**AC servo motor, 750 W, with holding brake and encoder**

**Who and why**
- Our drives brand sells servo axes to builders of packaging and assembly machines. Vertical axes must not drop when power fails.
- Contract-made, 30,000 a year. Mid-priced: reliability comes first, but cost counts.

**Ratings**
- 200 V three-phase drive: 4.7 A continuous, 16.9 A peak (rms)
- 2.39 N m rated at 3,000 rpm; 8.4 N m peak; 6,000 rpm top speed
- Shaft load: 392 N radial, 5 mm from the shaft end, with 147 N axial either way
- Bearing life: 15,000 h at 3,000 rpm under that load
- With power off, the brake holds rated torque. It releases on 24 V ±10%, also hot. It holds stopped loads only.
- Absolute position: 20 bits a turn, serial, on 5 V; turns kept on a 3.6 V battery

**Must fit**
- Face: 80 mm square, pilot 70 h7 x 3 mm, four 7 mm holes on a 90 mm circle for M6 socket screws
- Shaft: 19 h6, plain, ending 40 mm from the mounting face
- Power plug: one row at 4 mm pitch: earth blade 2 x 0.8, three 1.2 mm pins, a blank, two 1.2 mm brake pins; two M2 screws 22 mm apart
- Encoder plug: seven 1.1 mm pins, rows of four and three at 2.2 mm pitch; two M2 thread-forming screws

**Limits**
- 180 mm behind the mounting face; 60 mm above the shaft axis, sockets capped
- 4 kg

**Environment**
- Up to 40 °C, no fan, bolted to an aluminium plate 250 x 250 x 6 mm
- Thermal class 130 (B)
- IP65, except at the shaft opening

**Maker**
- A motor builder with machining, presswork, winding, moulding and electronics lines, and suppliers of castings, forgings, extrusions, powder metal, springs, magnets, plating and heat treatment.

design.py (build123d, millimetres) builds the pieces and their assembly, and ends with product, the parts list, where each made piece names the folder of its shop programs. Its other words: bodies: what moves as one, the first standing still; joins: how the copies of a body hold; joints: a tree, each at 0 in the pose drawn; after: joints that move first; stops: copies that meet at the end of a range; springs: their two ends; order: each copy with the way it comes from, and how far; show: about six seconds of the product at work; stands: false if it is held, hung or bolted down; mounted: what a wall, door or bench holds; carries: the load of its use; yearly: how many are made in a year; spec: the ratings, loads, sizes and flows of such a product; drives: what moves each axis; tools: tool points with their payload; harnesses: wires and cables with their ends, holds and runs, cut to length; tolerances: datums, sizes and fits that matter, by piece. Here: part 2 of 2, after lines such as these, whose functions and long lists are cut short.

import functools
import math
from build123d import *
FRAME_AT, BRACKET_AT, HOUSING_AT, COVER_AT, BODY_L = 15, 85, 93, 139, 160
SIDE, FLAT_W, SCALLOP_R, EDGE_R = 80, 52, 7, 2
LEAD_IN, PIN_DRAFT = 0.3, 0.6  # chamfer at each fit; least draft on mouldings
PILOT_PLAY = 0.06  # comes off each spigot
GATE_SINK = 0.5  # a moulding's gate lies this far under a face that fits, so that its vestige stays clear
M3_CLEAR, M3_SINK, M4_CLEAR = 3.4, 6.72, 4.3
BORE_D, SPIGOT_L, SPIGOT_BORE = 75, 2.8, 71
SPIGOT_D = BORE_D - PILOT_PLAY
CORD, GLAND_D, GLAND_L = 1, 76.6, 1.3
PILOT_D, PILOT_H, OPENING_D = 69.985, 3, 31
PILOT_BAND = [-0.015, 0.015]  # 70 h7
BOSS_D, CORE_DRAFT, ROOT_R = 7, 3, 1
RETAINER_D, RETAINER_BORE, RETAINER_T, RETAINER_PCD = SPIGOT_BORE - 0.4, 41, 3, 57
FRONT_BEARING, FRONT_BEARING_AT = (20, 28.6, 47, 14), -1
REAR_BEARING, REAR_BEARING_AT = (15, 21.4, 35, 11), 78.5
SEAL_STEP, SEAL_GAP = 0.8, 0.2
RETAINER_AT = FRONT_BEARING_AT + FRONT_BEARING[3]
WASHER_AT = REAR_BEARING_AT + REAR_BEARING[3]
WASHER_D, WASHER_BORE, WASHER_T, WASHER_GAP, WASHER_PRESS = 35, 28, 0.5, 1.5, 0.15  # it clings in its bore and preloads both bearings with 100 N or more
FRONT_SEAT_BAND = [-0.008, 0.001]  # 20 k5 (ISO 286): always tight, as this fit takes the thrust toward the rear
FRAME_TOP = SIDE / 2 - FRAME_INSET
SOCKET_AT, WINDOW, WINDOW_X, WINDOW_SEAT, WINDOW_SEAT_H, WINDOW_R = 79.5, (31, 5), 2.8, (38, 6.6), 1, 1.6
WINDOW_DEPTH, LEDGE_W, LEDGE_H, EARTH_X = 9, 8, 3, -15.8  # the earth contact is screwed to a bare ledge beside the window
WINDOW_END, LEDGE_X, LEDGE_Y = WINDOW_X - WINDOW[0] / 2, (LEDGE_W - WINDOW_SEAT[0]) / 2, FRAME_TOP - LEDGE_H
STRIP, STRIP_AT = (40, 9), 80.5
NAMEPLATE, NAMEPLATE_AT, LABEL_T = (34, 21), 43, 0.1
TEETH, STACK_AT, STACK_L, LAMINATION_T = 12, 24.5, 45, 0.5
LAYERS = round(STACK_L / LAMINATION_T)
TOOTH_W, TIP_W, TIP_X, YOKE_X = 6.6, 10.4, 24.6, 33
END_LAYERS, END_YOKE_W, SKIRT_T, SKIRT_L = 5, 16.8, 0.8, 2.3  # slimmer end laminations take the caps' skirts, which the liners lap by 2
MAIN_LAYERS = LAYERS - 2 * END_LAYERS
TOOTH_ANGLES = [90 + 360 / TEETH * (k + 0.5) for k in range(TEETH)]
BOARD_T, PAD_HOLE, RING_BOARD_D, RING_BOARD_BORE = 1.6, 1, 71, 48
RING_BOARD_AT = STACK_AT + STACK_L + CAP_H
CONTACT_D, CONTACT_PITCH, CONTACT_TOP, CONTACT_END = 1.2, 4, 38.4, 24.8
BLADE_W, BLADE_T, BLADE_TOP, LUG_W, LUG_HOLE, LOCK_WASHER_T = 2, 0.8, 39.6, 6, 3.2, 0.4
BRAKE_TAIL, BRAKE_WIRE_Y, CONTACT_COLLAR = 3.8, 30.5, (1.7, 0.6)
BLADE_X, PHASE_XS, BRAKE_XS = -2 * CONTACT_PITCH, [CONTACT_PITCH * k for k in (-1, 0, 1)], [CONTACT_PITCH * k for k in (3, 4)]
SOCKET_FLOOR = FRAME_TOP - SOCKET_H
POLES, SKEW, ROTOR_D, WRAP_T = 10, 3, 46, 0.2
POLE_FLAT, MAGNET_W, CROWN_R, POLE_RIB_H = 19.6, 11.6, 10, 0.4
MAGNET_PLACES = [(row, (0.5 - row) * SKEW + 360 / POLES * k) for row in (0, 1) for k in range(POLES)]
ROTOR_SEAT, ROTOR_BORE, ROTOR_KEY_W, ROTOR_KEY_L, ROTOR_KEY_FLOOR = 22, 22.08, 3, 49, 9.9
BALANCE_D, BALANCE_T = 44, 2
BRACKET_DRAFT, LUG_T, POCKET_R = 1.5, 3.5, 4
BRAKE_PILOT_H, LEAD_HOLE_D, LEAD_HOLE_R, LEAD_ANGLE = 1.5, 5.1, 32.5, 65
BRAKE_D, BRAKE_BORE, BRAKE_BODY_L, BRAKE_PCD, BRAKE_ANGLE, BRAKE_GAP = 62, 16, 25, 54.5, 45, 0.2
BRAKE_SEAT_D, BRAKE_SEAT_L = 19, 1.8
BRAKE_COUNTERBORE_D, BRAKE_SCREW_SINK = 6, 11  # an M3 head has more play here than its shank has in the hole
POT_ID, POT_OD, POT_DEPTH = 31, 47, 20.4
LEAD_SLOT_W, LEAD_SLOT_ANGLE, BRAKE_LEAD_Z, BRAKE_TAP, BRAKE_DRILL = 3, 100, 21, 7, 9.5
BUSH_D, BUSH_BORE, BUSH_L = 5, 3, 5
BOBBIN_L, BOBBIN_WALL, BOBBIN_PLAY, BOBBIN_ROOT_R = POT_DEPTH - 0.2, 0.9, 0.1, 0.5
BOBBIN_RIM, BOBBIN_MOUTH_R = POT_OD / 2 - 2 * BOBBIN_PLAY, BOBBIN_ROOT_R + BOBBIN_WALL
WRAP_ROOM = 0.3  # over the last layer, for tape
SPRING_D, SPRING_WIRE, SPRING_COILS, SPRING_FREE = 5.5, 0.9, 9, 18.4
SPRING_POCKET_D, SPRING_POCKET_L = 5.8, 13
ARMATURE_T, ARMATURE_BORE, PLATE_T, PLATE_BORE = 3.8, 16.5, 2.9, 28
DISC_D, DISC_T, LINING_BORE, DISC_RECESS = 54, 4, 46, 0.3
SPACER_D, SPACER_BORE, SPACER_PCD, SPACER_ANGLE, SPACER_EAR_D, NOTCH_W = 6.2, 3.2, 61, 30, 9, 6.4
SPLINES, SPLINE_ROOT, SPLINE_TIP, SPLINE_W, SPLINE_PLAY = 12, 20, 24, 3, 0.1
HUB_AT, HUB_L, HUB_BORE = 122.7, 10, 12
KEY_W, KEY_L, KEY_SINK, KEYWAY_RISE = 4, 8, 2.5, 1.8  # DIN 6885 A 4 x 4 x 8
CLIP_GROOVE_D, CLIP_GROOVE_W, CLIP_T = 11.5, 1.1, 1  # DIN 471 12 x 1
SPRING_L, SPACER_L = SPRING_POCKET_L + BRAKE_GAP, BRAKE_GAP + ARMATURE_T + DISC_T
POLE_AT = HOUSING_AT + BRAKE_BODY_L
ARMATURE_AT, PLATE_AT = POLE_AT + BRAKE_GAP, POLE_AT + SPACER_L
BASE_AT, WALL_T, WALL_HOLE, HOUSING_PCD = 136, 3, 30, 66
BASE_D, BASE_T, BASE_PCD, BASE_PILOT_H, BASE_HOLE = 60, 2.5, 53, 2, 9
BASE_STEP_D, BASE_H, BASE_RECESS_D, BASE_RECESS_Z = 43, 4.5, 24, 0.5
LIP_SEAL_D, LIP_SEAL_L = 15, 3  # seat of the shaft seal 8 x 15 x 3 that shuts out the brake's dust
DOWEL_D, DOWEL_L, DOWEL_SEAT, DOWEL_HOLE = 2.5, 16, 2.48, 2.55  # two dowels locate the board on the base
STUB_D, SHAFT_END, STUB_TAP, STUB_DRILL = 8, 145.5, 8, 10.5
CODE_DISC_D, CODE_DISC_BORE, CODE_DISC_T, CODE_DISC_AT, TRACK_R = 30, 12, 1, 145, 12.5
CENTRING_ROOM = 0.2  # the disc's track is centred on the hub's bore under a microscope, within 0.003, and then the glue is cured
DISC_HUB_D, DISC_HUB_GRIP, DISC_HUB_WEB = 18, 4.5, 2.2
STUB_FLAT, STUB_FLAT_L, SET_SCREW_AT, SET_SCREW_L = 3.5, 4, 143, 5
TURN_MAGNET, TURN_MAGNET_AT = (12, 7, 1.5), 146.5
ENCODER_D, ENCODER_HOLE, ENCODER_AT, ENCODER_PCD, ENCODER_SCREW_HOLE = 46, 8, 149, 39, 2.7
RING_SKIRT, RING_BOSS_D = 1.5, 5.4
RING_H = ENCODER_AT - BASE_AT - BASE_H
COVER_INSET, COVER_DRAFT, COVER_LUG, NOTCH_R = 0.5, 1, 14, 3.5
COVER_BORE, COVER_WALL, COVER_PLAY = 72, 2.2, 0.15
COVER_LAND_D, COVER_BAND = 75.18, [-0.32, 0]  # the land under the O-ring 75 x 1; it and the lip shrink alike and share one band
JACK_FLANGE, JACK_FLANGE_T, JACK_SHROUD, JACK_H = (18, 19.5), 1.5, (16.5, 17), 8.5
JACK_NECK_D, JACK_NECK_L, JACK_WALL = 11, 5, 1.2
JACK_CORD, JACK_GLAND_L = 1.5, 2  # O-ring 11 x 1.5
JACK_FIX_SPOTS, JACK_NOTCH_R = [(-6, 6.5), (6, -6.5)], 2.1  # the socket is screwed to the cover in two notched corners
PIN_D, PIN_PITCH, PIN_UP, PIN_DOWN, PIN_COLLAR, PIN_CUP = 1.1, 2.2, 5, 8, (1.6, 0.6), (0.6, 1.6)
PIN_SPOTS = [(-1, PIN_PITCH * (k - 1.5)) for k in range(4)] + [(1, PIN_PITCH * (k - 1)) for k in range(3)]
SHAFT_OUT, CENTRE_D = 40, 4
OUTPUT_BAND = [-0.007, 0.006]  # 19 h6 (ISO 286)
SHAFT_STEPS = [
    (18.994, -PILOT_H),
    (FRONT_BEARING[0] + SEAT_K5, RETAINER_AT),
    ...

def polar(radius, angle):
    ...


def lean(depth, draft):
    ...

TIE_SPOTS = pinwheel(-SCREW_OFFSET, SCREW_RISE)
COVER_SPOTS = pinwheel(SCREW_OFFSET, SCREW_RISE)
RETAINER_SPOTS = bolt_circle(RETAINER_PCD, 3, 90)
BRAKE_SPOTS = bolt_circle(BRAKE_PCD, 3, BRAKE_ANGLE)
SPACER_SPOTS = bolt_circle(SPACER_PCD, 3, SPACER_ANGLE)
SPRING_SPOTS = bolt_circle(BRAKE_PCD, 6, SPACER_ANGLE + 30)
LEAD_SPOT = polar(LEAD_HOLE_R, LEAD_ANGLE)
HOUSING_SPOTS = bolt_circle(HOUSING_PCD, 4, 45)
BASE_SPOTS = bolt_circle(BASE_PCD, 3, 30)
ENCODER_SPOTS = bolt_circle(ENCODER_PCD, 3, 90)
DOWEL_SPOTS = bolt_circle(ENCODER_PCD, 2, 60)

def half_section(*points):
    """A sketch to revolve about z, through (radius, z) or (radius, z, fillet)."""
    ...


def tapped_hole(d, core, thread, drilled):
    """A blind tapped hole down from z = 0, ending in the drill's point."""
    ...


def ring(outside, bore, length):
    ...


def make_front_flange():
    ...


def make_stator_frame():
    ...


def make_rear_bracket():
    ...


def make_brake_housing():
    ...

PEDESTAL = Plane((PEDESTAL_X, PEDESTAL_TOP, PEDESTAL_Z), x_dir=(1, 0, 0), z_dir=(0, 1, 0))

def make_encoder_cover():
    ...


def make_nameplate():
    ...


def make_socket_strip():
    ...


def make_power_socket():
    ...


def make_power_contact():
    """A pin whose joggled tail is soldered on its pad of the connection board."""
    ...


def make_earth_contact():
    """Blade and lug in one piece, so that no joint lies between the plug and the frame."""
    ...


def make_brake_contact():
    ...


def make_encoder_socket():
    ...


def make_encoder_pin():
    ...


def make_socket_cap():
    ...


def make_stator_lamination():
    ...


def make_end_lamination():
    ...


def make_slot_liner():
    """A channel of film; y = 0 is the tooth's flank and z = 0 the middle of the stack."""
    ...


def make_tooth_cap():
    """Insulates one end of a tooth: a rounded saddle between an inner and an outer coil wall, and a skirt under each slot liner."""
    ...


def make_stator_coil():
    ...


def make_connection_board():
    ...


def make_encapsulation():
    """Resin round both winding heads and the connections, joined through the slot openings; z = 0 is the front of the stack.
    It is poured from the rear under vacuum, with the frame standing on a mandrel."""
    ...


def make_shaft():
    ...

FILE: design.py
def make_rotor_lamination():
    """The poles stand half the skew off the key tab, so the second row is the same piece turned over."""
    with BuildPart() as part:
        with BuildSketch():
            RegularPolygon(POLE_FLAT + POLE_RIB_H, POLES, major_radius=False, rotation=SKEW / 2 + 180 / POLES)
            with PolarLocations(POLE_FLAT + 1, POLES, SKEW / 2):
                Rectangle(2, MAGNET_W + 0.1, mode=Mode.SUBTRACT)
            Circle(ROTOR_BORE / 2, mode=Mode.SUBTRACT)
            with Locations((ROTOR_KEY_FLOOR + 0.15, 0)):
                RectangleRounded(3, ROTOR_KEY_W - 0.06, 0.25, align=(Align.MIN, Align.CENTER))
        extrude(amount=LAMINATION_T)
    return part.part


def make_magnet():
    with BuildPart() as part:
        with BuildSketch():
            with Locations((POLE_FLAT, 0)):
                Rectangle(5, MAGNET_W, align=(Align.MIN, Align.CENTER))
            with Locations((ROTOR_D / 2 - WRAP_T - CROWN_R, 0)):
                Circle(CROWN_R, mode=Mode.INTERSECT)
        extrude(amount=STACK_L / 2)
    return part.part


def make_rotor_wrap():
    return ring(ROTOR_D, ROTOR_D - 2 * WRAP_T, STACK_L)


def make_balance_plate():
    return ring(BALANCE_D, ROTOR_SEAT, BALANCE_T)


def make_bearing_retainer():
    with BuildPart() as part:
        add(ring(RETAINER_D, RETAINER_BORE, RETAINER_T))
        with Locations(*[(x, y, RETAINER_T) for x, y in RETAINER_SPOTS]):
            CounterSinkHole(M3_CLEAR / 2, M3_SINK / 2, counter_sink_angle=90)
    return part.part


# ---------------------------------------------------------------- brake

def brake_outline():
    """A disc with an ear for each spacer."""
    with BuildSketch() as sketch:
        Circle(BRAKE_D / 2)
        with Locations(*SPACER_SPOTS):
            Circle(SPACER_EAR_D / 2)
        roots = sketch.vertices().filter_by(lambda v: math.hypot(v.X, v.Y) < BRAKE_D / 2 + 0.01)
        fillet(roots.filter_by(lambda v: min(math.dist((v.X, v.Y), spot) for spot in SPACER_SPOTS) < SPACER_EAR_D), 2)
    return sketch.sketch


def make_brake_body():
    bore, seat, rim = BRAKE_BORE / 2, BRAKE_SEAT_D / 2, BRAKE_D / 2
    with BuildPart() as part:
        extrude(brake_outline(), BRAKE_BODY_L)
        revolve(half_section((0, 0), (seat + LEAD_IN, 0), (seat, LEAD_IN), (seat, BRAKE_SEAT_L), (bore, BRAKE_SEAT_L),
                             (bore, BRAKE_BODY_L), (0, BRAKE_BODY_L)), Axis.Z, mode=Mode.SUBTRACT)
        with Locations((0, 0, BRAKE_BODY_L - POT_DEPTH)):
            add(ring(POT_OD, POT_ID, POT_DEPTH), mode=Mode.SUBTRACT)
        with Locations(*[(x, y, BRAKE_BODY_L) for x, y in SPRING_SPOTS]):
            Hole(SPRING_POCKET_D / 2, SPRING_POCKET_L)
        with Locations(*[(x, y, BRAKE_BODY_L) for x, y in BRAKE_SPOTS]):
            CounterBoreHole(M3_CLEAR / 2, BRAKE_COUNTERBORE_D / 2, BRAKE_SCREW_SINK)
        with Locations(*[(x, y, BRAKE_BODY_L) for x, y in SPACER_SPOTS]):
            add(tapped_hole(3, 2.5, BRAKE_TAP, BRAKE_DRILL), mode=Mode.SUBTRACT)
        with BuildSketch(Plane((*polar(POT_OD / 2 - 2, LEAD_SLOT_ANGLE), BRAKE_LEAD_Z), z_dir=(*polar(1, LEAD_SLOT_ANGLE), 0))):
            Circle(LEAD_HOLE_D / 2)
        extrude(amount=rim, mode=Mode.SUBTRACT)
        with BuildSketch(Plane.XY.offset(BRAKE_LEAD_Z)):  # the leads and their joints drop into this slot with the coil
            with PolarLocations(POT_OD / 2 - 2, 1, LEAD_SLOT_ANGLE):
                Rectangle(rim, LEAD_SLOT_W, align=(Align.MIN, Align.CENTER))
        extrude(amount=BRAKE_BODY_L, mode=Mode.SUBTRACT)
    return part.part


def winding_room(under=0.0):
    """Corners of the room between the bobbin's drafted cheeks, rounded at their roots, up to so far under their rims."""
    barrel, rim = POT_ID / 2 + BOBBIN_PLAY + BOBBIN_WALL + 0.15, BOBBIN_RIM - under
    root, top = BOBBIN_WALL + lean(BOBBIN_RIM - barrel, 1), BOBBIN_WALL + lean(under, 1)
    return [(rim, top), (barrel, root, BOBBIN_ROOT_R), (barrel, BOBBIN_L - root, BOBBIN_ROOT_R), (rim, BOBBIN_L - top)]


def make_brake_bobbin():
    bore = POT_ID / 2 + BOBBIN_PLAY
    with BuildPart() as part:
        revolve(half_section((bore + lean(BOBBIN_L, PIN_DRAFT), 0, BOBBIN_MOUTH_R), (BOBBIN_RIM, 0), *winding_room(),
                             (BOBBIN_RIM, BOBBIN_L), (bore, BOBBIN_L, BOBBIN_MOUTH_R)), Axis.Z)
        with BuildSketch():  # a flat on the cheeks keeps the gate off the pot's wall
            with Locations((BOBBIN_RIM, 0)):
                Rectangle(2 * GATE_SINK, POT_OD)
        extrude(amount=BOBBIN_L, mode=Mode.SUBTRACT)
        with BuildSketch(Plane.XY.offset(BOBBIN_L)):  # the start of the winding comes up through this slot in the cheek
            with Locations((0, winding_room()[1][0] + 0.1)):
                Trapezoid(2, BOBBIN_RIM - bore, 86, rotation=180, align=(Align.CENTER, Align.MAX))
        extrude(amount=-2 * BOBBIN_WALL, mode=Mode.SUBTRACT)
    return part.part


def make_brake_winding():
    with BuildPart() as part:
        revolve(half_section(*winding_room(WRAP_ROOM)), Axis.Z)
    return part.part


def make_brake_spring():
    return ring(SPRING_D, SPRING_D - 2 * SPRING_WIRE, SPRING_L)


def make_armature():
    with BuildPart() as part:
        with BuildSketch() as sketch:
            Circle(BRAKE_D / 2)
            with PolarLocations(SPACER_PCD / 2, 3, SPACER_ANGLE):  # these notches ride on the spacers
                Circle(NOTCH_W / 2, mode=Mode.SUBTRACT)
            fillet(sketch.edges().group_by(SortBy.RADIUS)[0].vertices(), 2)
            Circle(ARMATURE_BORE / 2, mode=Mode.SUBTRACT)
        extrude(amount=ARMATURE_T)
    return part.part


def spline(play):
    """The straight-sided teeth between the brake's hub and its disc."""
    with BuildSketch() as sketch:
        Circle(SPLINE_ROOT / 2 + play)
        with PolarLocations(SPLINE_TIP / 2 + play - 1.5, SPLINES):
            RectangleRounded(3, SPLINE_W + 2 * play, 0.5)
    return sketch.sketch


def make_friction_disc(thickness=DISC_T):
    with BuildPart() as part:
        with BuildSketch():
            Circle(DISC_D / 2)
        extrude(amount=thickness / 2, taper=1.5, both=True)
        for way in (1, -1):  # only the outer ring rubs
            floor, r = way * (DISC_T / 2 - DISC_RECESS), LINING_BORE / 2 - DISC_RECESS
            revolve(half_section((0, floor), (r, floor), (r + 1, floor + way), (0, floor + way)), Axis.Z, mode=Mode.SUBTRACT)
        extrude(spline(SPLINE_PLAY), DISC_T, both=True, mode=Mode.SUBTRACT)
    return part.part


def make_brake_hub():
    with BuildPart() as part:
        extrude(spline(0), HUB_L)
        chamfer(part.edges().group_by(Axis.Z)[-1], LEAD_IN)
        revolve(half_section((0, 0), (HUB_BORE / 2 + LEAD_IN, 0), (HUB_BORE / 2, LEAD_IN), (HUB_BORE / 2, HUB_L), (0, HUB_L)), Axis.Z, mode=Mode.SUBTRACT)
        with BuildSketch():
            Rectangle(HUB_BORE / 2 + KEYWAY_RISE, KEY_W + 0.02, align=(Align.MIN, Align.CENTER))
        extrude(amount=HUB_L, mode=Mode.SUBTRACT)
    return part.part


def make_brake_spacer():
    return ring(SPACER_D, SPACER_BORE, SPACER_L)


def make_brake_plate():
    with BuildPart() as part:
        extrude(brake_outline(), PLATE_T)
        Hole(PLATE_BORE / 2)
        with Locations(*[(x, y, PLATE_T) for x, y in SPACER_SPOTS]):
            CounterSinkHole(M3_CLEAR / 2, M3_SINK / 2, counter_sink_angle=90)
    return part.part


# ---------------------------------------------------------------- encoder

def base_profile():
    """The turned outside of the encoder base, from its pilot round to the dust ring's seat."""
    pilot, step = (WALL_HOLE - PILOT_PLAY) / 2, BASE_STEP_D / 2
    return [(pilot - LEAD_IN, -BASE_PILOT_H), (pilot, LEAD_IN - BASE_PILOT_H), (pilot, 0), (BASE_D / 2, 0),
            (BASE_D / 2 - lean(BASE_T, CORE_DRAFT), BASE_T), (step, BASE_T), (step, BASE_H - LEAD_IN), (step - LEAD_IN, BASE_H)]


def lip_seal_seat():
    """The bored middle of the encoder base, from the front: lead-in, the shaft seal's seat, and the shaft's hole."""
    r, floor = LIP_SEAL_D / 2, BASE_RECESS_Z + LIP_SEAL_L
    return [(r + LEAD_IN, BASE_RECESS_Z), (r, BASE_RECESS_Z + 0.5), (r, floor), (BASE_HOLE / 2, floor), (BASE_HOLE / 2, BASE_H)]


def base_hollow():
    """The cast recess inside the encoder base's pilot."""
    return [(BASE_RECESS_D / 2 - 0.4, BASE_RECESS_Z, 1), (BASE_RECESS_D / 2, -BASE_PILOT_H)]


def make_encoder_base():
    with BuildPart() as part:
        revolve(half_section(*base_profile(), *lip_seal_seat()[::-1], *base_hollow()), Axis.Z)
        with Locations(*BASE_SPOTS):
            Hole(M3_CLEAR / 2)
        with Locations(*ENCODER_SPOTS):
            Hole(2.5 / 2)
        with Locations(*DOWEL_SPOTS):
            Hole(DOWEL_SEAT / 2)
    return part.part


def disc_hub_profile():
    """The outside of the code disc's hub, rear to front: seats of the turn magnet and of the disc, and rim; z = 0 bears on the shaft's end."""
    spigot, shoulder = (TURN_MAGNET[1] - PILOT_PLAY) / 2, TURN_MAGNET_AT - SHAFT_END
    pilot, seat = CODE_DISC_BORE / 2 - CENTRING_ROOM, CODE_DISC_AT - SHAFT_END
    return [(spigot - LEAD_IN, DISC_HUB_WEB), (spigot, DISC_HUB_WEB - LEAD_IN), (spigot, shoulder), (pilot - LEAD_IN, shoulder),
            (pilot, shoulder - LEAD_IN), (pilot, seat), (DISC_HUB_D / 2, seat), (DISC_HUB_D / 2, -DISC_HUB_GRIP)]


def make_disc_hub():
    with BuildPart() as part:
        revolve(half_section(*disc_hub_profile(), (STUB_D / 2 + LEAD_IN, -DISC_HUB_GRIP), (STUB_D / 2, LEAD_IN - DISC_HUB_GRIP),
                             (STUB_D / 2, 0), (M3_CLEAR / 2, 0), (M3_CLEAR / 2, DISC_HUB_WEB)), Axis.Z)
        with BuildSketch(Plane.YZ):
            with Locations((0, SET_SCREW_AT - SHAFT_END)):
                Circle(2 / 2)  # M2, for the set screw on the shaft's flat
        extrude(amount=DISC_HUB_D, mode=Mode.SUBTRACT)
    return part.part


def make_code_disc():
    with BuildPart() as part:
        add(ring(CODE_DISC_D, CODE_DISC_BORE, CODE_DISC_T))
        chamfer(part.edges().filter_by(GeomType.CIRCLE), 0.15)
    return part.part


def make_turn_magnet():
    with BuildPart() as part:
        add(ring(*TURN_MAGNET))
        chamfer(part.edges().filter_by(GeomType.CIRCLE), 0.2)
    return part.part


def make_dust_ring():
    inside, height = BASE_STEP_D / 2 + 0.1, RING_H + RING_SKIRT
    with BuildPart() as part:
        revolve(half_section((inside, -RING_SKIRT), (ENCODER_D / 2 + lean(height, 1), -RING_SKIRT), (ENCODER_D / 2, RING_H),
                             (inside - lean(height, 1), RING_H)), Axis.Z)
        with BuildSketch(Plane.XY.offset(RING_H)):
            with PolarLocations(ENCODER_PCD / 2 + 0.2, 3, 90):
                RectangleRounded(RING_BOSS_D + 0.4, RING_BOSS_D, 1.3)
        extrude(amount=-RING_H, taper=PIN_DRAFT)
        with BuildSketch():
            with Locations(*ENCODER_SPOTS):
                Circle(ENCODER_SCREW_HOLE / 2 + lean(RING_H, PIN_DRAFT))
        extrude(amount=RING_H, taper=PIN_DRAFT, mode=Mode.SUBTRACT)
    return part.part


def make_encoder_board():
    with BuildPart() as part:
        add(ring(ENCODER_D, ENCODER_HOLE, BOARD_T))
        with Locations(*ENCODER_SPOTS):
            Hole(ENCODER_SCREW_HOLE / 2)
        with Locations(*DOWEL_SPOTS):
            Hole(DOWEL_HOLE / 2)
    return part.part


# ---------------------------------------------------------------- standard parts

def make_bearing_inner(bore, race, outside, width):
    """The inner ring, stepped at both ends for the lips of the seals."""
    with BuildPart() as part:
        add(ring(race - 2 * SEAL_STEP, bore, width))
        with Locations((0, 0, SEAL_STEP)):
            add(ring(race, bore, width - 2 * SEAL_STEP))
        chamfer(part.edges().filter_by(GeomType.CIRCLE).group_by(SortBy.RADIUS)[0], LEAD_IN)
    return part.part


def make_bearing_outer(bore, race, outside, width):
    """The outer ring with its balls and seals."""
    with BuildPart() as part:
        add(ring(outside, race - 2 * (SEAL_STEP - SEAL_GAP), width))
        with Locations((0, 0, width / 2)):
            Cylinder(race / 2 + SEAL_GAP, width - 2 * (SEAL_STEP - SEAL_GAP), mode=Mode.SUBTRACT)
        chamfer(part.edges().filter_by(GeomType.CIRCLE).group_by(SortBy.RADIUS)[-1], LEAD_IN)
    return part.part


def make_screw(d, length, head, key):
    """head: its outline as (radius, z) from the shank upward; key: across the flats of its socket."""
    top = head[-1][1]
    with BuildPart() as part:
        revolve(half_section((0, -length), (0.38 * d, -length), (d / 2, 0.12 * d - length), *head, (0, top)), Axis.Z)
        with BuildSketch(Plane.XY.offset(top)):
            RegularPolygon(key / 2, 6, major_radius=False)
        extrude(amount=-0.55 * (top - head[0][1]), mode=Mode.SUBTRACT)
    return part.part


def make_cap_screw(d, length):
    head, key = {2.5: (4.5, 2), 3: (5.5, 2.5), 4: (7, 3)}[d]
    return make_screw(d, length, [(d / 2, 0), (head / 2, 0), (head / 2, 0.9 * d), (0.45 * head, d)], key)


def make_button_screw(length):
    return make_screw(3, length, [(1.5, 0), (2.85, 0), (2.85, 0.4), (2.3, 1.15), (1.4, 1.65)], 2)


def make_countersunk_screw(length):
    return make_screw(3, length, [(1.5, 1.5 - M3_SINK / 2), (M3_SINK / 2, 0)], 2)


def make_tapping_screw(d, length):
    with BuildPart() as part:
        revolve(half_section((0, -length), (0.2, -length), (d / 2, 0.8 * d - length), (d / 2, 0), (0.95 * d, 0), (0.95 * d, 0.48 * d),
                             (0.65 * d, 0.83 * d), (0, 0.83 * d)), Axis.Z)
        with BuildSketch(Plane.XY.offset(0.83 * d)):
            Rectangle(d, d / 4)
            Rectangle(d / 4, d)
        extrude(amount=-d / 2, mode=Mode.SUBTRACT)
    return part.part


def make_set_screw():
    return make_screw(2, SET_SCREW_L, [(1, -2), (1, 0)], 0.9)


def make_dowel():
    with BuildPart() as part:
        Cylinder(DOWEL_D / 2, DOWEL_L, align=(Align.CENTER, Align.CENTER, Align.MIN))
        chamfer(part.edges().filter_by(GeomType.CIRCLE), 0.2)
    return part.part


def make_shaft_seal():
    """A rubber-cased ring without a spring; its lip points at the brake."""
    rim, lip = LIP_SEAL_D / 2 + 0.04, STUB_D / 2 - 0.04
    with BuildPart() as part:
        revolve(half_section((rim, 0), (rim, LIP_SEAL_L - LEAD_IN), (rim - LEAD_IN, LIP_SEAL_L), (lip + 1.1, LIP_SEAL_L), (lip, 0.8), (lip, 0.5),
                             (lip + 0.5, 0.4), (lip + 1.4, LIP_SEAL_L - 1), (rim - 1, LIP_SEAL_L - 1), (rim - 1, 0)), Axis.Z)
    return part.part


def make_o_ring(bore, cord):
    with BuildPart() as part:
        Torus((bore + cord) / 2, cord / 2)
    return part.part


def make_wave_washer():
    swing = (WASHER_GAP - WASHER_T) / 2 + WASHER_PRESS
    rims = [Edge.make_spline([Vector(*polar(d / 2, a), swing * math.cos(math.radians(3 * a)) - WASHER_T / 2) for a in range(0, 360, 10)],
                             periodic=True) for d in (WASHER_BORE, WASHER_D)]
    with BuildPart() as part:
        add(Solid.extrude(Face.make_surface_from_curves(*rims), (0, 0, WASHER_T)))
    return part.part


def make_lead_bush():
    return ring(BUSH_D, BUSH_BORE, BUSH_L)


def make_earth_washer():
    return ring(6, 3.2, LOCK_WASHER_T)


def make_key():
    with BuildPart() as part:
        with BuildSketch(Plane.YZ):
            SlotOverall(KEY_L, KEY_W, rotation=90)
        extrude(amount=KEY_W)
    return part.part


def make_circlip():
    with BuildPart() as part:
        with BuildSketch():
            with Locations((0.4, 0)):
                Circle(CLIP_GROOVE_D / 2 + 1.4)
            with Locations((-7.2, 0)):
                RectangleRounded(3.4, 7.4, 1.4)
                Rectangle(6, 1, mode=Mode.SUBTRACT)
                with GridLocations(0, 4, 1, 2):
                    Circle(0.85, mode=Mode.SUBTRACT)
            Circle(CLIP_GROOVE_D / 2, mode=Mode.SUBTRACT)
        extrude(amount=CLIP_T)
    return part.part


# ---------------------------------------------------------------- assembly

MOTOR = Plane((0, 0, SIDE / 2), x_dir=(-1, 0, 0), z_dir=(0, 1, 0))
REAR, FRONT, UP, DOWN = [0, 1, 0], [0, -1, 0], [0, 0, 1], [0, 0, -1]
OVER, UPRIGHT = Rot(180, 0, 0), Rot(-90, 0, 0)


def at(station, spot=(0, 0), angle=0):
    return MOTOR.location * Location((*spot, station), (0, 0, angle))


def point(station, spot=(0, 0)):
    return [round(v, 3) for v in at(station, spot).position]


def outward(angle):
    x, y = polar(1, angle)
    return [round(-x, 5), 0, round(y, 5)]


JACK = at(COVER_AT) * PEDESTAL.location
MAIN_SHEETS = range(END_LAYERS, LAYERS - END_LAYERS)
END_SHEETS = [k for k in range(LAYERS) if k not in MAIN_SHEETS]

if __name__ == "__main__":
    stator_lamination, rotor_lamination, magnet = make_stator_lamination(), make_rotor_lamination(), make_magnet()
    end_lamination, liner, cap, coil = make_end_lamination(), make_slot_liner(), make_tooth_cap(), make_stator_coil()
    contact, pin, seal = make_power_contact(), make_encoder_pin(), make_o_ring(BORE_D, CORD)
    spring, spacer, bush, balance_plate = make_brake_spring(), make_brake_spacer(), make_lead_bush(), make_balance_plate()
    middle, stack_end = STACK_AT + STACK_L / 2, STACK_AT + STACK_L
    seal_stations = [FRAME_AT + GLAND_L / 2, BRACKET_AT - GLAND_L / 2, HOUSING_AT + GLAND_L / 2, COVER_AT - GLAND_L / 2]

    assembly = Compound(children=[
        at(0) * make_front_flange(),  # Front flange-1
        at(FRAME_AT) * make_stator_frame(),  # Stator frame-1

        at(BRACKET_AT) * make_rear_bracket(),  # Rear bracket-1
        at(HOUSING_AT) * make_brake_housing(),  # Brake housing-1
        at(COVER_AT) * make_encoder_cover(),  # Encoder cover-1
        *[at(station) * seal for station in seal_stations],  # Body seal
        *[at(BRACKET_AT + LUG_T, spot) * make_cap_screw(4, 85) for spot in TIE_SPOTS],  # Tie screw
        *[at(BASE_AT, spot) * make_cap_screw(3, 50) for spot in HOUSING_SPOTS],  # Housing screw
        *[at(COVER_AT + COVER_LUG, spot) * make_button_screw(20) for spot in COVER_SPOTS],  # Cover screw
        at(NAMEPLATE_AT, (-FRAME_TOP, 0)) * Rot(0, -90, 0) * make_nameplate(),  # Nameplate-1
        at(STRIP_AT, (0, FRAME_TOP)) * UPRIGHT * make_socket_strip(),  # Socket strip-1

        *[at(STACK_AT + k * LAMINATION_T, angle=a) * stator_lamination for a in TOOTH_ANGLES for k in MAIN_SHEETS],  # Stator lamination
        *[at(STACK_AT + k * LAMINATION_T, angle=a) * end_lamination for a in TOOTH_ANGLES for k in END_SHEETS],  # End lamination
        *[at(middle, angle=a) * side * Pos(0, TOOTH_W / 2) * liner for a in TOOTH_ANGLES for side in (Rot(), OVER)],  # Slot liner
        *[place * cap for a in TOOTH_ANGLES for place in (at(STACK_AT, angle=a) * OVER, at(stack_end, angle=a))],  # Tooth cap
        *[at(STACK_AT, angle=a) * coil for a in TOOTH_ANGLES],  # Stator coil
        at(RING_BOARD_AT) * make_connection_board(),  # Connection board-1
        at(STACK_AT) * make_encapsulation(),  # Encapsulation-1
        at(SOCKET_AT, (0, FRAME_TOP)) * UPRIGHT * make_power_socket(),  # Power socket-1
        *[at(SOCKET_AT, (x, 0)) * contact for x in PHASE_XS],  # Power contact
        *[at(SOCKET_AT, (x, SOCKET_FLOOR)) * UPRIGHT * make_brake_contact() for x in BRAKE_XS],  # Brake contact
        at(SOCKET_AT) * make_earth_contact(),  # Earth contact-1
        at(SOCKET_AT, (EARTH_X, LEDGE_Y + BLADE_T)) * UPRIGHT * make_earth_washer(),  # Earth washer-1
        at(SOCKET_AT, (EARTH_X, LEDGE_Y + BLADE_T + LOCK_WASHER_T)) * UPRIGHT * make_button_screw(6),  # Earth screw-1

        at(0) * make_shaft(),  # Shaft-1
        *[at(STACK_AT + k * LAMINATION_T) * rotor_lamination for k in range(LAYERS // 2)],  # Rotor lamination
        *[at(middle + (k + 1) * LAMINATION_T) * OVER * rotor_lamination for k in range(LAYERS // 2)],  # Rotor lamination
        *[at(STACK_AT + row * STACK_L / 2, angle=a) * magnet for row, a in MAGNET_PLACES],  # Magnet
        at(STACK_AT) * make_rotor_wrap(),  # Rotor wrap-1
        *[at(station) * balance_plate for station in (STACK_AT - BALANCE_T, stack_end)],  # Balance plate
        at(FRONT_BEARING_AT) * make_bearing_inner(*FRONT_BEARING),  # Front bearing inner-1
        at(FRONT_BEARING_AT) * make_bearing_outer(*FRONT_BEARING),  # Front bearing outer-1
        at(RETAINER_AT) * make_bearing_retainer(),  # Bearing retainer-1
        *[at(RETAINER_AT + RETAINER_T, spot) * make_countersunk_screw(8) for spot in RETAINER_SPOTS],  # Retainer screw
        at(REAR_BEARING_AT) * make_bearing_inner(*REAR_BEARING),  # Rear bearing inner-1
        at(REAR_BEARING_AT) * make_bearing_outer(*REAR_BEARING),  # Rear bearing outer-1
        at(WASHER_AT + WASHER_GAP / 2) * make_wave_washer(),  # Wave washer-1

        at(HOUSING_AT) * make_brake_body(),  # Brake body-1
        at(POLE_AT - POT_DEPTH, angle=LEAD_SLOT_ANGLE - 90) * make_brake_bobbin(),  # Brake bobbin-1
        at(POLE_AT - POT_DEPTH) * make_brake_winding(),  # Brake winding-1
        at(HOUSING_AT - BUSH_L, LEAD_SPOT) * bush,  # Lead bush-1
        at(HOUSING_AT + BRAKE_LEAD_Z, polar(BRAKE_D / 2 - BUSH_L, LEAD_SLOT_ANGLE), LEAD_SLOT_ANGLE) * Rot(0, 90, 0) * bush,  # Lead bush-2
        *[at(POLE_AT - SPRING_POCKET_L, spot) * spring for spot in SPRING_SPOTS],  # Brake spring
        at(ARMATURE_AT) * make_armature(),  # Armature-1
        at(PLATE_AT - DISC_T / 2) * make_friction_disc(),  # Friction disc-1
        *[at(POLE_AT, spot) * spacer for spot in SPACER_SPOTS],  # Brake spacer
        at(PLATE_AT) * make_brake_plate(),  # Brake plate-1
        *[at(PLATE_AT + PLATE_T, spot) * make_countersunk_screw(16) for spot in SPACER_SPOTS],  # Plate screw
        *[at(POLE_AT - BRAKE_SCREW_SINK, spot) * make_cap_screw(3, 20) for spot in BRAKE_SPOTS],  # Brake screw
        at(HUB_AT) * make_brake_hub(),  # Brake hub-1
        at(HUB_AT + HUB_L / 2, (HUB_BORE / 2 - KEY_SINK, 0)) * make_key(),  # Hub key-1
        at(HUB_AT + HUB_L + 0.05) * make_circlip(),  # Circlip-1

        at(BASE_AT) * make_encoder_base(),  # Encoder base-1
        at(BASE_AT + BASE_RECESS_Z) * make_shaft_seal(),  # Shaft seal-1
        *[at(BASE_AT, spot) * make_dowel() for spot in DOWEL_SPOTS],  # Board dowel
        *[at(BASE_AT + BASE_T, spot) * make_cap_screw(3, 8) for spot in BASE_SPOTS],  # Base screw
        at(SHAFT_END) * make_disc_hub(),  # Disc hub-1
        at(CODE_DISC_AT) * make_code_disc(),  # Code disc-1
        at(TURN_MAGNET_AT) * make_turn_magnet(),  # Turn magnet-1
        at(SET_SCREW_AT, (STUB_FLAT + SET_SCREW_L, 0)) * Rot(0, 90, 0) * make_set_screw(),  # Set screw-1
        at(SHAFT_END + DISC_HUB_WEB) * make_cap_screw(3, 8),  # Hub screw-1
        at(BASE_AT + BASE_H) * make_dust_ring(),  # Dust ring-1
        at(ENCODER_AT) * make_encoder_board(),  # Encoder board-1
        *[at(ENCODER_AT + BOARD_T, spot) * make_cap_screw(2.5, 14) for spot in ENCODER_SPOTS],  # Board screw
        JACK * make_encoder_socket(),  # Encoder socket-1
        *[JACK * Pos(x, y, JACK_FLANGE_T) * pin for x, y in PIN_SPOTS],  # Encoder pin
        JACK * Pos(0, 0, -JACK_GLAND_L / 2) * make_o_ring(JACK_NECK_D, JACK_CORD),  # Socket seal-1
        *[JACK * Pos(x, y, JACK_FLANGE_T) * make_tapping_screw(2, 6) for x, y in JACK_FIX_SPOTS],  # Socket screw
        JACK * Pos(0, 0, JACK_FLANGE_T) * make_socket_cap(),  # Socket cap-1
    ])


# ---------------------------------------------------------------- product

def copies(name, count, first=1):
    return [f"{name}-{k}" for k in range(first, first + count)]


def put(names, way=None, travel=20):
    step = {"put": [names] if isinstance(names, str) else names}
    return {**step, "from": way, "travel": travel} if way else step


def bonded(names):
    return [[a, b, "glue"] for a, b in zip(names, names[1:])]


BLACK = "#141416 paint"
MADE = {
    "Front flange": ("aluminium A380", BLACK),  # the mounting face is turned bright after painting
    "Stator frame": ("aluminium 6063-T6", BLACK),
    "Rear bracket": ("aluminium A380", BLACK),
    "Brake housing": ("aluminium A380", BLACK),
    "Encoder cover": ("PBT-GF30 V0", "#18181a plastic"),
    "Nameplate": ("PET", "#d9dce6 plastic"),
    "Socket strip": ("PET", "#f3f0e7 plastic"),
    "Stator lamination": ("electrical steel M400-50A", "steel"),
    "End lamination": ("electrical steel M400-50A", "steel"),
    "Slot liner": ("PET", "white plastic"),
    "Tooth cap": ("PPS-GF40", "#3a342c plastic"),
    "Stator coil": ("copper", "copper"),
    "Connection board": ("FR4", "green plastic"),
    "Power socket": ("PBT-GF30 V0", "black plastic"),
    "Power contact": ("brass C260", "gold"),
    "Brake contact": ("brass C260", "gold"),
    "Earth contact": ("brass C260", "tin"),
    "Shaft": ("steel C45", "steel"),
    "Rotor lamination": ("electrical steel M400-50A", "steel"),
    "Balance plate": ("aluminium 5052-H32", "aluminium"),
    "Bearing retainer": ("structural steel S355", "zinc steel"),
    "Brake body": ("sintered steel", "steel"),  # carbon-free soft magnetic iron powder
    "Brake bobbin": ("PBT-GF30 V0", "black plastic"),
    "Brake spring": ("spring steel", "steel"),
    "Armature": ("mild steel S235", "nickel"),
    "Friction disc": ("bakelite", "#5a4630 plastic"),  # a phenolic friction compound
    "Brake spacer": ("sintered steel", "steel"),
    "Brake plate": ("mild steel S235", "nickel"),
    "Brake hub": ("sintered steel", "steel"),
    "Encoder base": ("aluminium A380", "aluminium"),
    "Disc hub": ("aluminium 6061-T6", "aluminium"),
    "Dust ring": ("PBT-GF30 V0", "black plastic"),
    "Encoder board": ("FR4", "green plastic"),
    "Encoder socket": ("PBT-GF30 V0", "black plastic"),
    "Encoder pin": ("brass C260", "gold"),
    "Socket cap": ("TPE", "#0c0c0d plastic"),
}
# All machine screws but the earth screw have a pre-applied locking patch (DIN 267-27)
BOUGHT = {
    "Body seal": {"bought": "ORING 75x1", "material": "rubber NBR"},
    "Socket seal": {"bought": "ORING 11x1.5", "material": "rubber NBR"},
    "Shaft seal": {"bought": "rotary shaft seal G 8 x 15 x 3, single lip", "material": "rubber NBR", "finish": "black rubber"},
    "Tie screw": {"bought": "ISO4762 M4x85", "finish": "blackened steel"},
    "Housing screw": {"bought": "ISO4762 M3x50"},
    "Cover screw": {"bought": "ISO7380 M3x20", "finish": "blackened steel"},
    "Earth screw": {"bought": "ISO7380 M3x6"},
    "Retainer screw": {"bought": "ISO10642 M3x8"},
    "Plate screw": {"bought": "ISO10642 M3x16"},
    "Brake screw": {"bought": "ISO4762 M3x20"},
    "Base screw": {"bought": "ISO4762 M3x8"},
    "Hub screw": {"bought": "ISO4762 M3x8"},
    "Board screw": {"bought": "ISO4762 M2.5x14"},
    "Set screw": {"bought": "ISO4026 M2x5"},
    "Socket screw": {"bought": "TAPPING 2x6"},
    "Board dowel": {"bought": "ISO2338 2.5x16"},
    "Front bearing inner": {"bought": "BEARING 6204"},
    "Front bearing outer": {"bought": "BEARING 6204"},
    "Rear bearing inner": {"bought": "BEARING 6202"},
    "Rear bearing outer": {"bought": "BEARING 6202"},
    "Wave washer": {"bought": "bearing preload wave washer, overlap type, 28 x 35 x 0.5, 3 waves, 2.9 high when free", "material": "spring steel", "finish": "blackened steel", "flexible": True},
    "Hub key": {"bought": "parallel key DIN 6885 A 4 x 4 x 8", "material": "steel C45", "finish": "steel"},
    "Circlip": {"bought": "circlip DIN 471 12 x 1", "material": "spring steel", "finish": "blackened steel", "flexible": True},
    "Magnet": {"bought": "sintered NdFeB magnet N42SH, bread-loaf 11.6 x 3.2 x 22.5", "material": "NdFeB", "finish": "nickel", "grams": 5},
    "Rotor wrap": {"bought": "resin-impregnated glass banding tape 0.2", "material": "glass fibre tape", "finish": "#c9b873 plastic", "grams": 2.4},
    "Encapsulation": {"bought": "mineral-filled epoxy potting resin, class F", "material": "epoxy resin", "finish": "#ddd8cc plastic", "grams": 55},  # it also fills the slots between the wires
    "Brake winding": {"bought": "enamelled copper wire 0.265 (0.297 overall), class F, 1260 turns, 24 V 11.8 W", "material": "copper", "finish": "copper", "grams": 77},
    "Lead bush": {"bought": "grommet of silicone tube 3 x 5, 5 long", "material": "silicone", "finish": "black rubber"},
    "Earth washer": {"bought": "serrated lock washer DIN 6798 A 3.2", "material": "spring steel", "finish": "zinc steel"},
    "Turn magnet": {"bought": "bonded NdFeB ring magnet 12 x 7 x 1.5, magnetised across", "material": "NdFeB", "finish": "dark grey paint", "grams": 0.7},
    "Code disc": {"bought": "reflective glass code disc 30 x 12 x 1", "material": "glass", "finish": "chrome", "grams": 1.5},
}
PIECES = {name: {"folder": name.lower().replace(" ", "_"), "material": material, "finish": finish} for name, (material, finish) in MADE.items()} | BOUGHT
PIECES["Stator coil"]["flexible"] = True  # soft enamelled wire, wound straight on to its tooth

SEGMENTS = [copies("End lamination", END_LAYERS, 1 + 2 * k * END_LAYERS) + copies("Stator lamination", MAIN_LAYERS, 1 + k * MAIN_LAYERS)
            + copies("End lamination", END_LAYERS, 1 + (2 * k + 1) * END_LAYERS) for k in range(TEETH)]
PHASE_CONTACTS, BRAKE_CONTACTS = copies("Power contact", len(PHASE_XS)), copies("Brake contact", len(BRAKE_XS))
CONTACTS = [*PHASE_CONTACTS, *BRAKE_CONTACTS, "Earth contact-1"]
ROTOR_CORE = copies("Rotor lamination", LAYERS)

JOINS = [
    *[join for stack in (*SEGMENTS, ROTOR_CORE) for join in bonded(stack)],  # bonding varnish on the strip
    *[[stack[LAYERS // 2], "Stator frame-1", "glue"] for stack in SEGMENTS],  # a bonded shrink fit on the whole ring of segments
    *[[name, "Encapsulation-1", "glue"] for name in ("Stator frame-1", "Connection board-1", *copies("Stator coil", TEETH), *copies("Tooth cap", 2 * TEETH))],
    *[[f"Slot liner-{k + 1}", SEGMENTS[k // 2][LAYERS // 2], "glue"] for k in range(2 * TEETH)],  # trapped under the coil, then bound by the resin
    *[[name, "Connection board-1", "solder"] for name in copies("Stator coil", TEETH) + PHASE_CONTACTS],
    *[[name, "Power socket-1", "glue"] for name in CONTACTS],
    ["Power socket-1", "Stator frame-1", "glue"],  # bedded in sealant, which shuts the window for the pour
    ["Nameplate-1", "Stator frame-1", "glue"],
    ["Socket strip-1", "Stator frame-1", "glue"],
    *[[name, "Shaft-1", "press"] for name in ("Front bearing inner-1", "Rear bearing inner-1", *copies("Balance plate", 2))],
    *[[name, "Shaft-1", "glue"] for name in ROTOR_CORE],  # retaining compound takes the play out of bore and key
    [ROTOR_CORE[0], "Balance plate-1", "glue"],
    [ROTOR_CORE[-1], "Balance plate-2", "glue"],
    *[[f"Magnet-{k}", f"Balance plate-{row + 1}", "glue"] for k, (row, _) in enumerate(MAGNET_PLACES, 1)],  # bonded chiefly to the flats of 45 laminations; only its end meets the plate
    *[["Rotor wrap-1", name, "glue"] for name in copies("Magnet", 2 * POLES)],
    ["Brake bobbin-1", "Brake body-1", "glue"],
    ["Lead bush-1", "Rear bracket-1", "glue"],
    ["Lead bush-2", "Brake body-1", "glue"],
    ["Brake winding-1", "Brake bobbin-1", "linked"],
    *[[name, "Disc hub-1", "glue"] for name in ("Code disc-1", "Turn magnet-1")],
    *[[name, "Encoder base-1", "press"] for name in ("Shaft seal-1", *copies("Board dowel", 2))],
    *[[name, "Encoder socket-1", "glue"] for name in copies("Encoder pin", len(PIN_SPOTS))],
    ["Socket cap-1", "Encoder socket-1", "press"],
]

ORDER = [
    *[{"group": f"segment {k + 1}", "steps": [
        put(stack[0]), *[put(name, REAR, 3) for name in stack[1:]],
        put(f"Tooth cap-{2 * k + 1}", FRONT, 10), put(f"Tooth cap-{2 * k + 2}", REAR, 10),
        put(f"Slot liner-{2 * k + 1}", outward(a + 90), 10), put(f"Slot liner-{2 * k + 2}", outward(a - 90), 10),
        {"put": [f"Stator coil-{k + 1}"], "in_place": "wound"}]} for k, (stack, a) in enumerate(zip(SEGMENTS, TOOTH_ANGLES))],
    {"group": "power socket", "steps": [put("Power socket-1"), put(CONTACTS, DOWN, 10)]},
    {"group": "stator", "steps": [
        put("@segment 1"), *[put(f"@segment {k + 1}", REAR, 65) for k in range(1, TEETH)],
        put("Connection board-1", REAR), put("Stator frame-1", REAR, 70),
        put("@power socket", UP), put("Earth washer-1", UP), put("Earth screw-1", UP), {"put": ["Encapsulation-1"], "in_place": "poured"}]},
    {"group": "rotor", "steps": [
        put("Shaft-1"), put("Balance plate-1", REAR, 130), *[put(name, REAR, 130) for name in ROTOR_CORE], put("Balance plate-2", REAR, 80),
        *[put(f"Magnet-{k}", outward(a), 10) for k, (_, a) in enumerate(MAGNET_PLACES, 1)],
        {"put": ["Rotor wrap-1"], "in_place": "wound"},
        put(["Rear bearing inner-1", "Rear bearing outer-1"], REAR, 70), put("Hub key-1", outward(0), 35)]},
    {"group": "brake coil", "steps": [put("Brake bobbin-1"), {"put": ["Brake winding-1"], "in_place": "wound"}]},
    {"group": "rear end", "steps": [
        put("Rear bracket-1"), put("Body seal-2", FRONT), put("Wave washer-1", FRONT),
        put("Lead bush-1", REAR), put("Brake body-1", REAR), put(copies("Brake screw", 3), REAR, 35),
        put("@brake coil", REAR, 25), put("Lead bush-2", outward(LEAD_SLOT_ANGLE))]},
    {"group": "encoder base", "steps": [put("Encoder base-1"), put("Shaft seal-1", FRONT), put(copies("Board dowel", 2), REAR)]},
    {"group": "code wheel", "steps": [put("Disc hub-1"), put("Code disc-1", REAR), put("Turn magnet-1", REAR)]},
    {"group": "encoder socket", "steps": [put("Encoder socket-1"), put(copies("Encoder pin", len(PIN_SPOTS)), UP), put("Socket seal-1", DOWN)]},
    {"group": "cover", "steps": [put("Encoder cover-1"), put("@encoder socket", UP), put(copies("Socket screw", 2), UP), put("Body seal-4", FRONT)]},
    put("Front flange-1"), put(["Front bearing inner-1", "Front bearing outer-1"], REAR, 25),
    put("Bearing retainer-1", REAR), put(copies("Retainer screw", 3), REAR),
    put("@rotor", REAR, 65),  # a sleeve through the flange's opening backs the inner ring while the shaft is pressed in
    put("Body seal-1", REAR, 135), put("@stator", REAR, 135), put("@rear end", REAR, 70), put(copies("Tie screw", 4), REAR, 145),
    put(copies("Brake spring", 6), REAR), put("Armature-1", REAR, 35), put(copies("Brake spacer", 3), REAR),
    put("Brake hub-1", REAR, 30), put("Circlip-1", REAR), put("Friction disc-1", REAR, 30),  # the hub centres the disc before it is clamped
    put("Brake plate-1", REAR, 25), put(copies("Plate screw", 3), REAR), put("Body seal-3", REAR, 55),
    put("Brake housing-1", REAR, 55), put(copies("Housing screw", 4), REAR, 62),
    put("@encoder base", REAR), put(copies("Base screw", 3), REAR),
    put("@code wheel", REAR), put("Set screw-1", outward(0)), put("Hub screw-1", REAR),
    put("Dust ring-1", REAR), put("Encoder board-1", REAR), put(copies("Board screw", 3), REAR),
    put("@cover", REAR, 30), put(copies("Cover screw", 4), REAR, 30),
    put("Socket cap-1", UP), put("Socket strip-1", UP), put("Nameplate-1", outward(180)),
]

# Supplies, all from the cabinet, which also holds the fuses, the drive's overload trip, the stop circuit and the brake's relay and suppressor:
#   200 V three-phase from the drive, 4.7 A rated, 16.9 A peak: power contacts 1 to 3, connection board, twelve coils in star
#   earth: earth contact, under its own screw and lock washer on a bare ledge of the stator frame; the tie screws earth the castings
#   24 V, 0.49 A: brake contacts, brake leads, two insulated crimp splices beside the brake, coil leads, brake winding; none of it is on the connection board
#   5 V, 0.1 A, and the 3.6 V battery, 15 uA: encoder socket, encoder leads, encoder board J1; RS-485 data go back the same way
ENCODER_NETS = [("+5V", "red"), ("GND", "black"), ("BAT", "orange"), ("GND", "brown"), ("PS", "blue"), ("PSN", "white"), ("FG", "grey")]
PIN_TAILS = [[round(v, 3) for v in (JACK * Pos(x, y, JACK_FLANGE_T - PIN_DOWN)).position] for x, y in [(0, 0), *PIN_SPOTS]]
BRAKE_WIRES = [(1, "BK1", "AWG26 PTFE yellow"), (2, "BK2", "AWG26 PTFE blue")]


def splices(other, angle):
    """One insulated crimp for each of the brake's wires, side by side on top of the brake."""
    return {f"splice{k}": {"by": "splice", "at": point(HOUSING_AT + 2 + 4 * k, (0, BRAKE_D / 2 + 2.5)), "along": outward(angle),
                           "mates": f"{other}.splice{k}", "after": "Tie screw-1", "fitted_in_place": True} for k, _, _ in BRAKE_WIRES}


def brake_wires(end):
    return [[net, f"{end}.{k}", f"splice{k}.1", wire, 0.49] for k, net, wire in BRAKE_WIRES]


HARNESSES = [
    {"name": "Brake leads", "after": "Earth screw-1",  # wrapped round their contacts, soldered and cast in; they pass straight through the rear bracket
     "ends": {"socket": {"on": "Power socket-1", "by": "solder", "at": point(SOCKET_AT + CONTACT_D / 2, (sum(BRAKE_XS) / 2, BRAKE_WIRE_Y)), "out": REAR,
                         "pins": {str(k): point(SOCKET_AT + CONTACT_D / 2, (x, BRAKE_WIRE_Y)) for k, x in enumerate(BRAKE_XS, 1)}},
              **splices("Coil leads", 0)},
     "holds": {"fork": {"at": point(HOUSING_AT + 0.5, LEAD_SPOT), "along": REAR}},
     "runs": [{"via": ["socket", 13, "fork"], "cover": "white sleeve"}, ["fork", 17, "splice1"], ["fork", 19, "splice2"]],
     "wires": brake_wires("socket")},
    {"name": "Coil leads", "after": "@brake coil",
     "ends": {"coil": {"on": "Brake winding-1", "by": "solder", "at": point(HOUSING_AT + BRAKE_LEAD_Z, polar(winding_room(WRAP_ROOM)[0][0], LEAD_SLOT_ANGLE)),
                       "out": outward(LEAD_SLOT_ANGLE), "row": outward(LEAD_SLOT_ANGLE + 90), "pitch": 1.2},
              **splices("Brake leads", 180)},
     "holds": {"dab": {"by": "glue", "on": "Brake body-1", "at": point(HOUSING_AT + 15, polar(LEAD_HOLE_R, 122)), "along": FRONT, "after": "Tie screw-1"}},
     "runs": [{"via": ["coil", 24, "dab"], "cover": "white sleeve"}, ["dab", 24, "splice1"], ["dab", 22, "splice2"]],
     "wires": brake_wires("coil")},
    {"name": "Encoder leads", "after": "Socket screw-1",
     "ends": {"socket": {"on": "Encoder socket-1", "by": "solder", "at": PIN_TAILS[0], "out": DOWN, "pins": {str(k): PIN_TAILS[k] for k in range(1, len(PIN_TAILS))}},
              "board": {"board": "Encoder board-1", "ref": "J1"}},
     "holds": {"dab": {"by": "glue", "on": "Encoder cover-1", "at": point(151, polar(34, 170)), "along": outward(260)}},
     "runs": [{"via": ["socket", 36, "dab", 80, *[point(151, polar(30, a)) for a in (205, 235)], "board"], "cover": "twisted"}],
     "wires": [[net, f"socket.{k}", f"board.{k}", f"AWG28 PTFE {colour}", 0.1] for k, (net, colour) in enumerate(ENCODER_NETS, 1)]},
]

product = {
    "name": "AC servo motor, 750 W, 80 mm flange, with holding brake",
    "yearly": 30000,
    "pieces": PIECES,
    "bodies": {
        "housing": ["Front flange-1"],
        "rotor": ["Shaft-1", *ROTOR_CORE, *copies("Magnet", 2 * POLES), "Rotor wrap-1", *copies("Balance plate", 2), "Front bearing inner-1",
                  "Rear bearing inner-1", "Hub key-1", "Brake hub-1", "Circlip-1", "Friction disc-1", "Disc hub-1", "Code disc-1", "Turn magnet-1", "Set screw-1", "Hub screw-1"],  # the friction disc also floats along its hub
        "armature": ["Armature-1"],
    },
    "joins": JOINS,
    "joints": [
        {"name": "shaft", "type": "hinge", "on": "housing", "moves": "rotor", "at": point(0), "axis": FRONT, "after": {"brake": BRAKE_GAP}},
        {"name": "brake", "type": "slide", "on": "housing", "moves": "armature", "at": point(ARMATURE_AT), "axis": FRONT, "range": [0, BRAKE_GAP]},
    ],
    "stops": [{"joint": "brake", "at": 0, "between": ["Armature-1", "Friction disc-1"]},
              {"joint": "brake", "at": BRAKE_GAP, "between": ["Armature-1", "Brake body-1"]}],
    "springs": [{"copy": f"Brake spring-{k}", "from": ["housing", point(POLE_AT - SPRING_POCKET_L, spot)], "to": ["armature", point(ARMATURE_AT, spot)]}
                for k, spot in enumerate(SPRING_SPOTS, 1)],
    "drives": [{"joint": "shaft", "by": ["Stator coil-1", "Magnet-1"], "rated": 2.39, "peak": 8.4, "speed": 36000, "brake": True}],  # all coils and magnets; 6000 rpm at most, rated torque to 3000
    "tools": [{"on": "Shaft-1", "at": point(-35), "payload_kg": 40}],  # the rated radial load of 392 N
    "carries": [{"on": ["Shaft-1"], "newtons": 392}, {"on": ["Shaft-1"], "newtons": 147, "way": REAR}],
    "stands": False,
    "mounted": ["Front flange-1"],
    "tolerances": {
        "Front flange": {"features": [{"at": [0, PILOT_D / 2, -PILOT_H / 2], "size": PILOT_BAND}]},
        "Shaft": {"features": [{"at": [0, SHAFT_STEPS[0][0] / 2, -SHAFT_OUT / 2], "size": OUTPUT_BAND},
                               {"at": [0, SHAFT_STEPS[1][0] / 2, (FRONT_BEARING_AT + RETAINER_AT) / 2], "size": FRONT_SEAT_BAND}]},
        "Encoder cover": {"features": [{"at": [0, -COVER_LAND_D / 2, -GLAND_L / 2], "size": COVER_BAND},
                                       {"at": [0, COVER_PLAY - SPIGOT_D / 2, -(GLAND_L + SPIGOT_L) / 2], "size": COVER_BAND}]}},
    "harnesses": HARNESSES,
    "order": ORDER,
    "show": [{"move": {"brake": BRAKE_GAP}, "seconds": 0.5}, {"move": {"shaft": 1080}, "seconds": 2.5}, {"move": {"shaft": 900}, "seconds": 0.8},
             {"move": {"shaft": 0}, "seconds": 2}, {"move": {"brake": 0}, "seconds": 0.4}],
    "spec": {"size": [SIDE, BODY_L + SHAFT_OUT, None],
             "grams": 3600,
             "volts": 200, "watts": 750, "mates": [["Front flange-1", "PCD 90"]],
             "loads": [{"joint": "shaft", "newton_metres": 8.4}, {"on": "Shaft-1", "newtons": 392, "way": DOWN, "at": point(-35)}]},
}
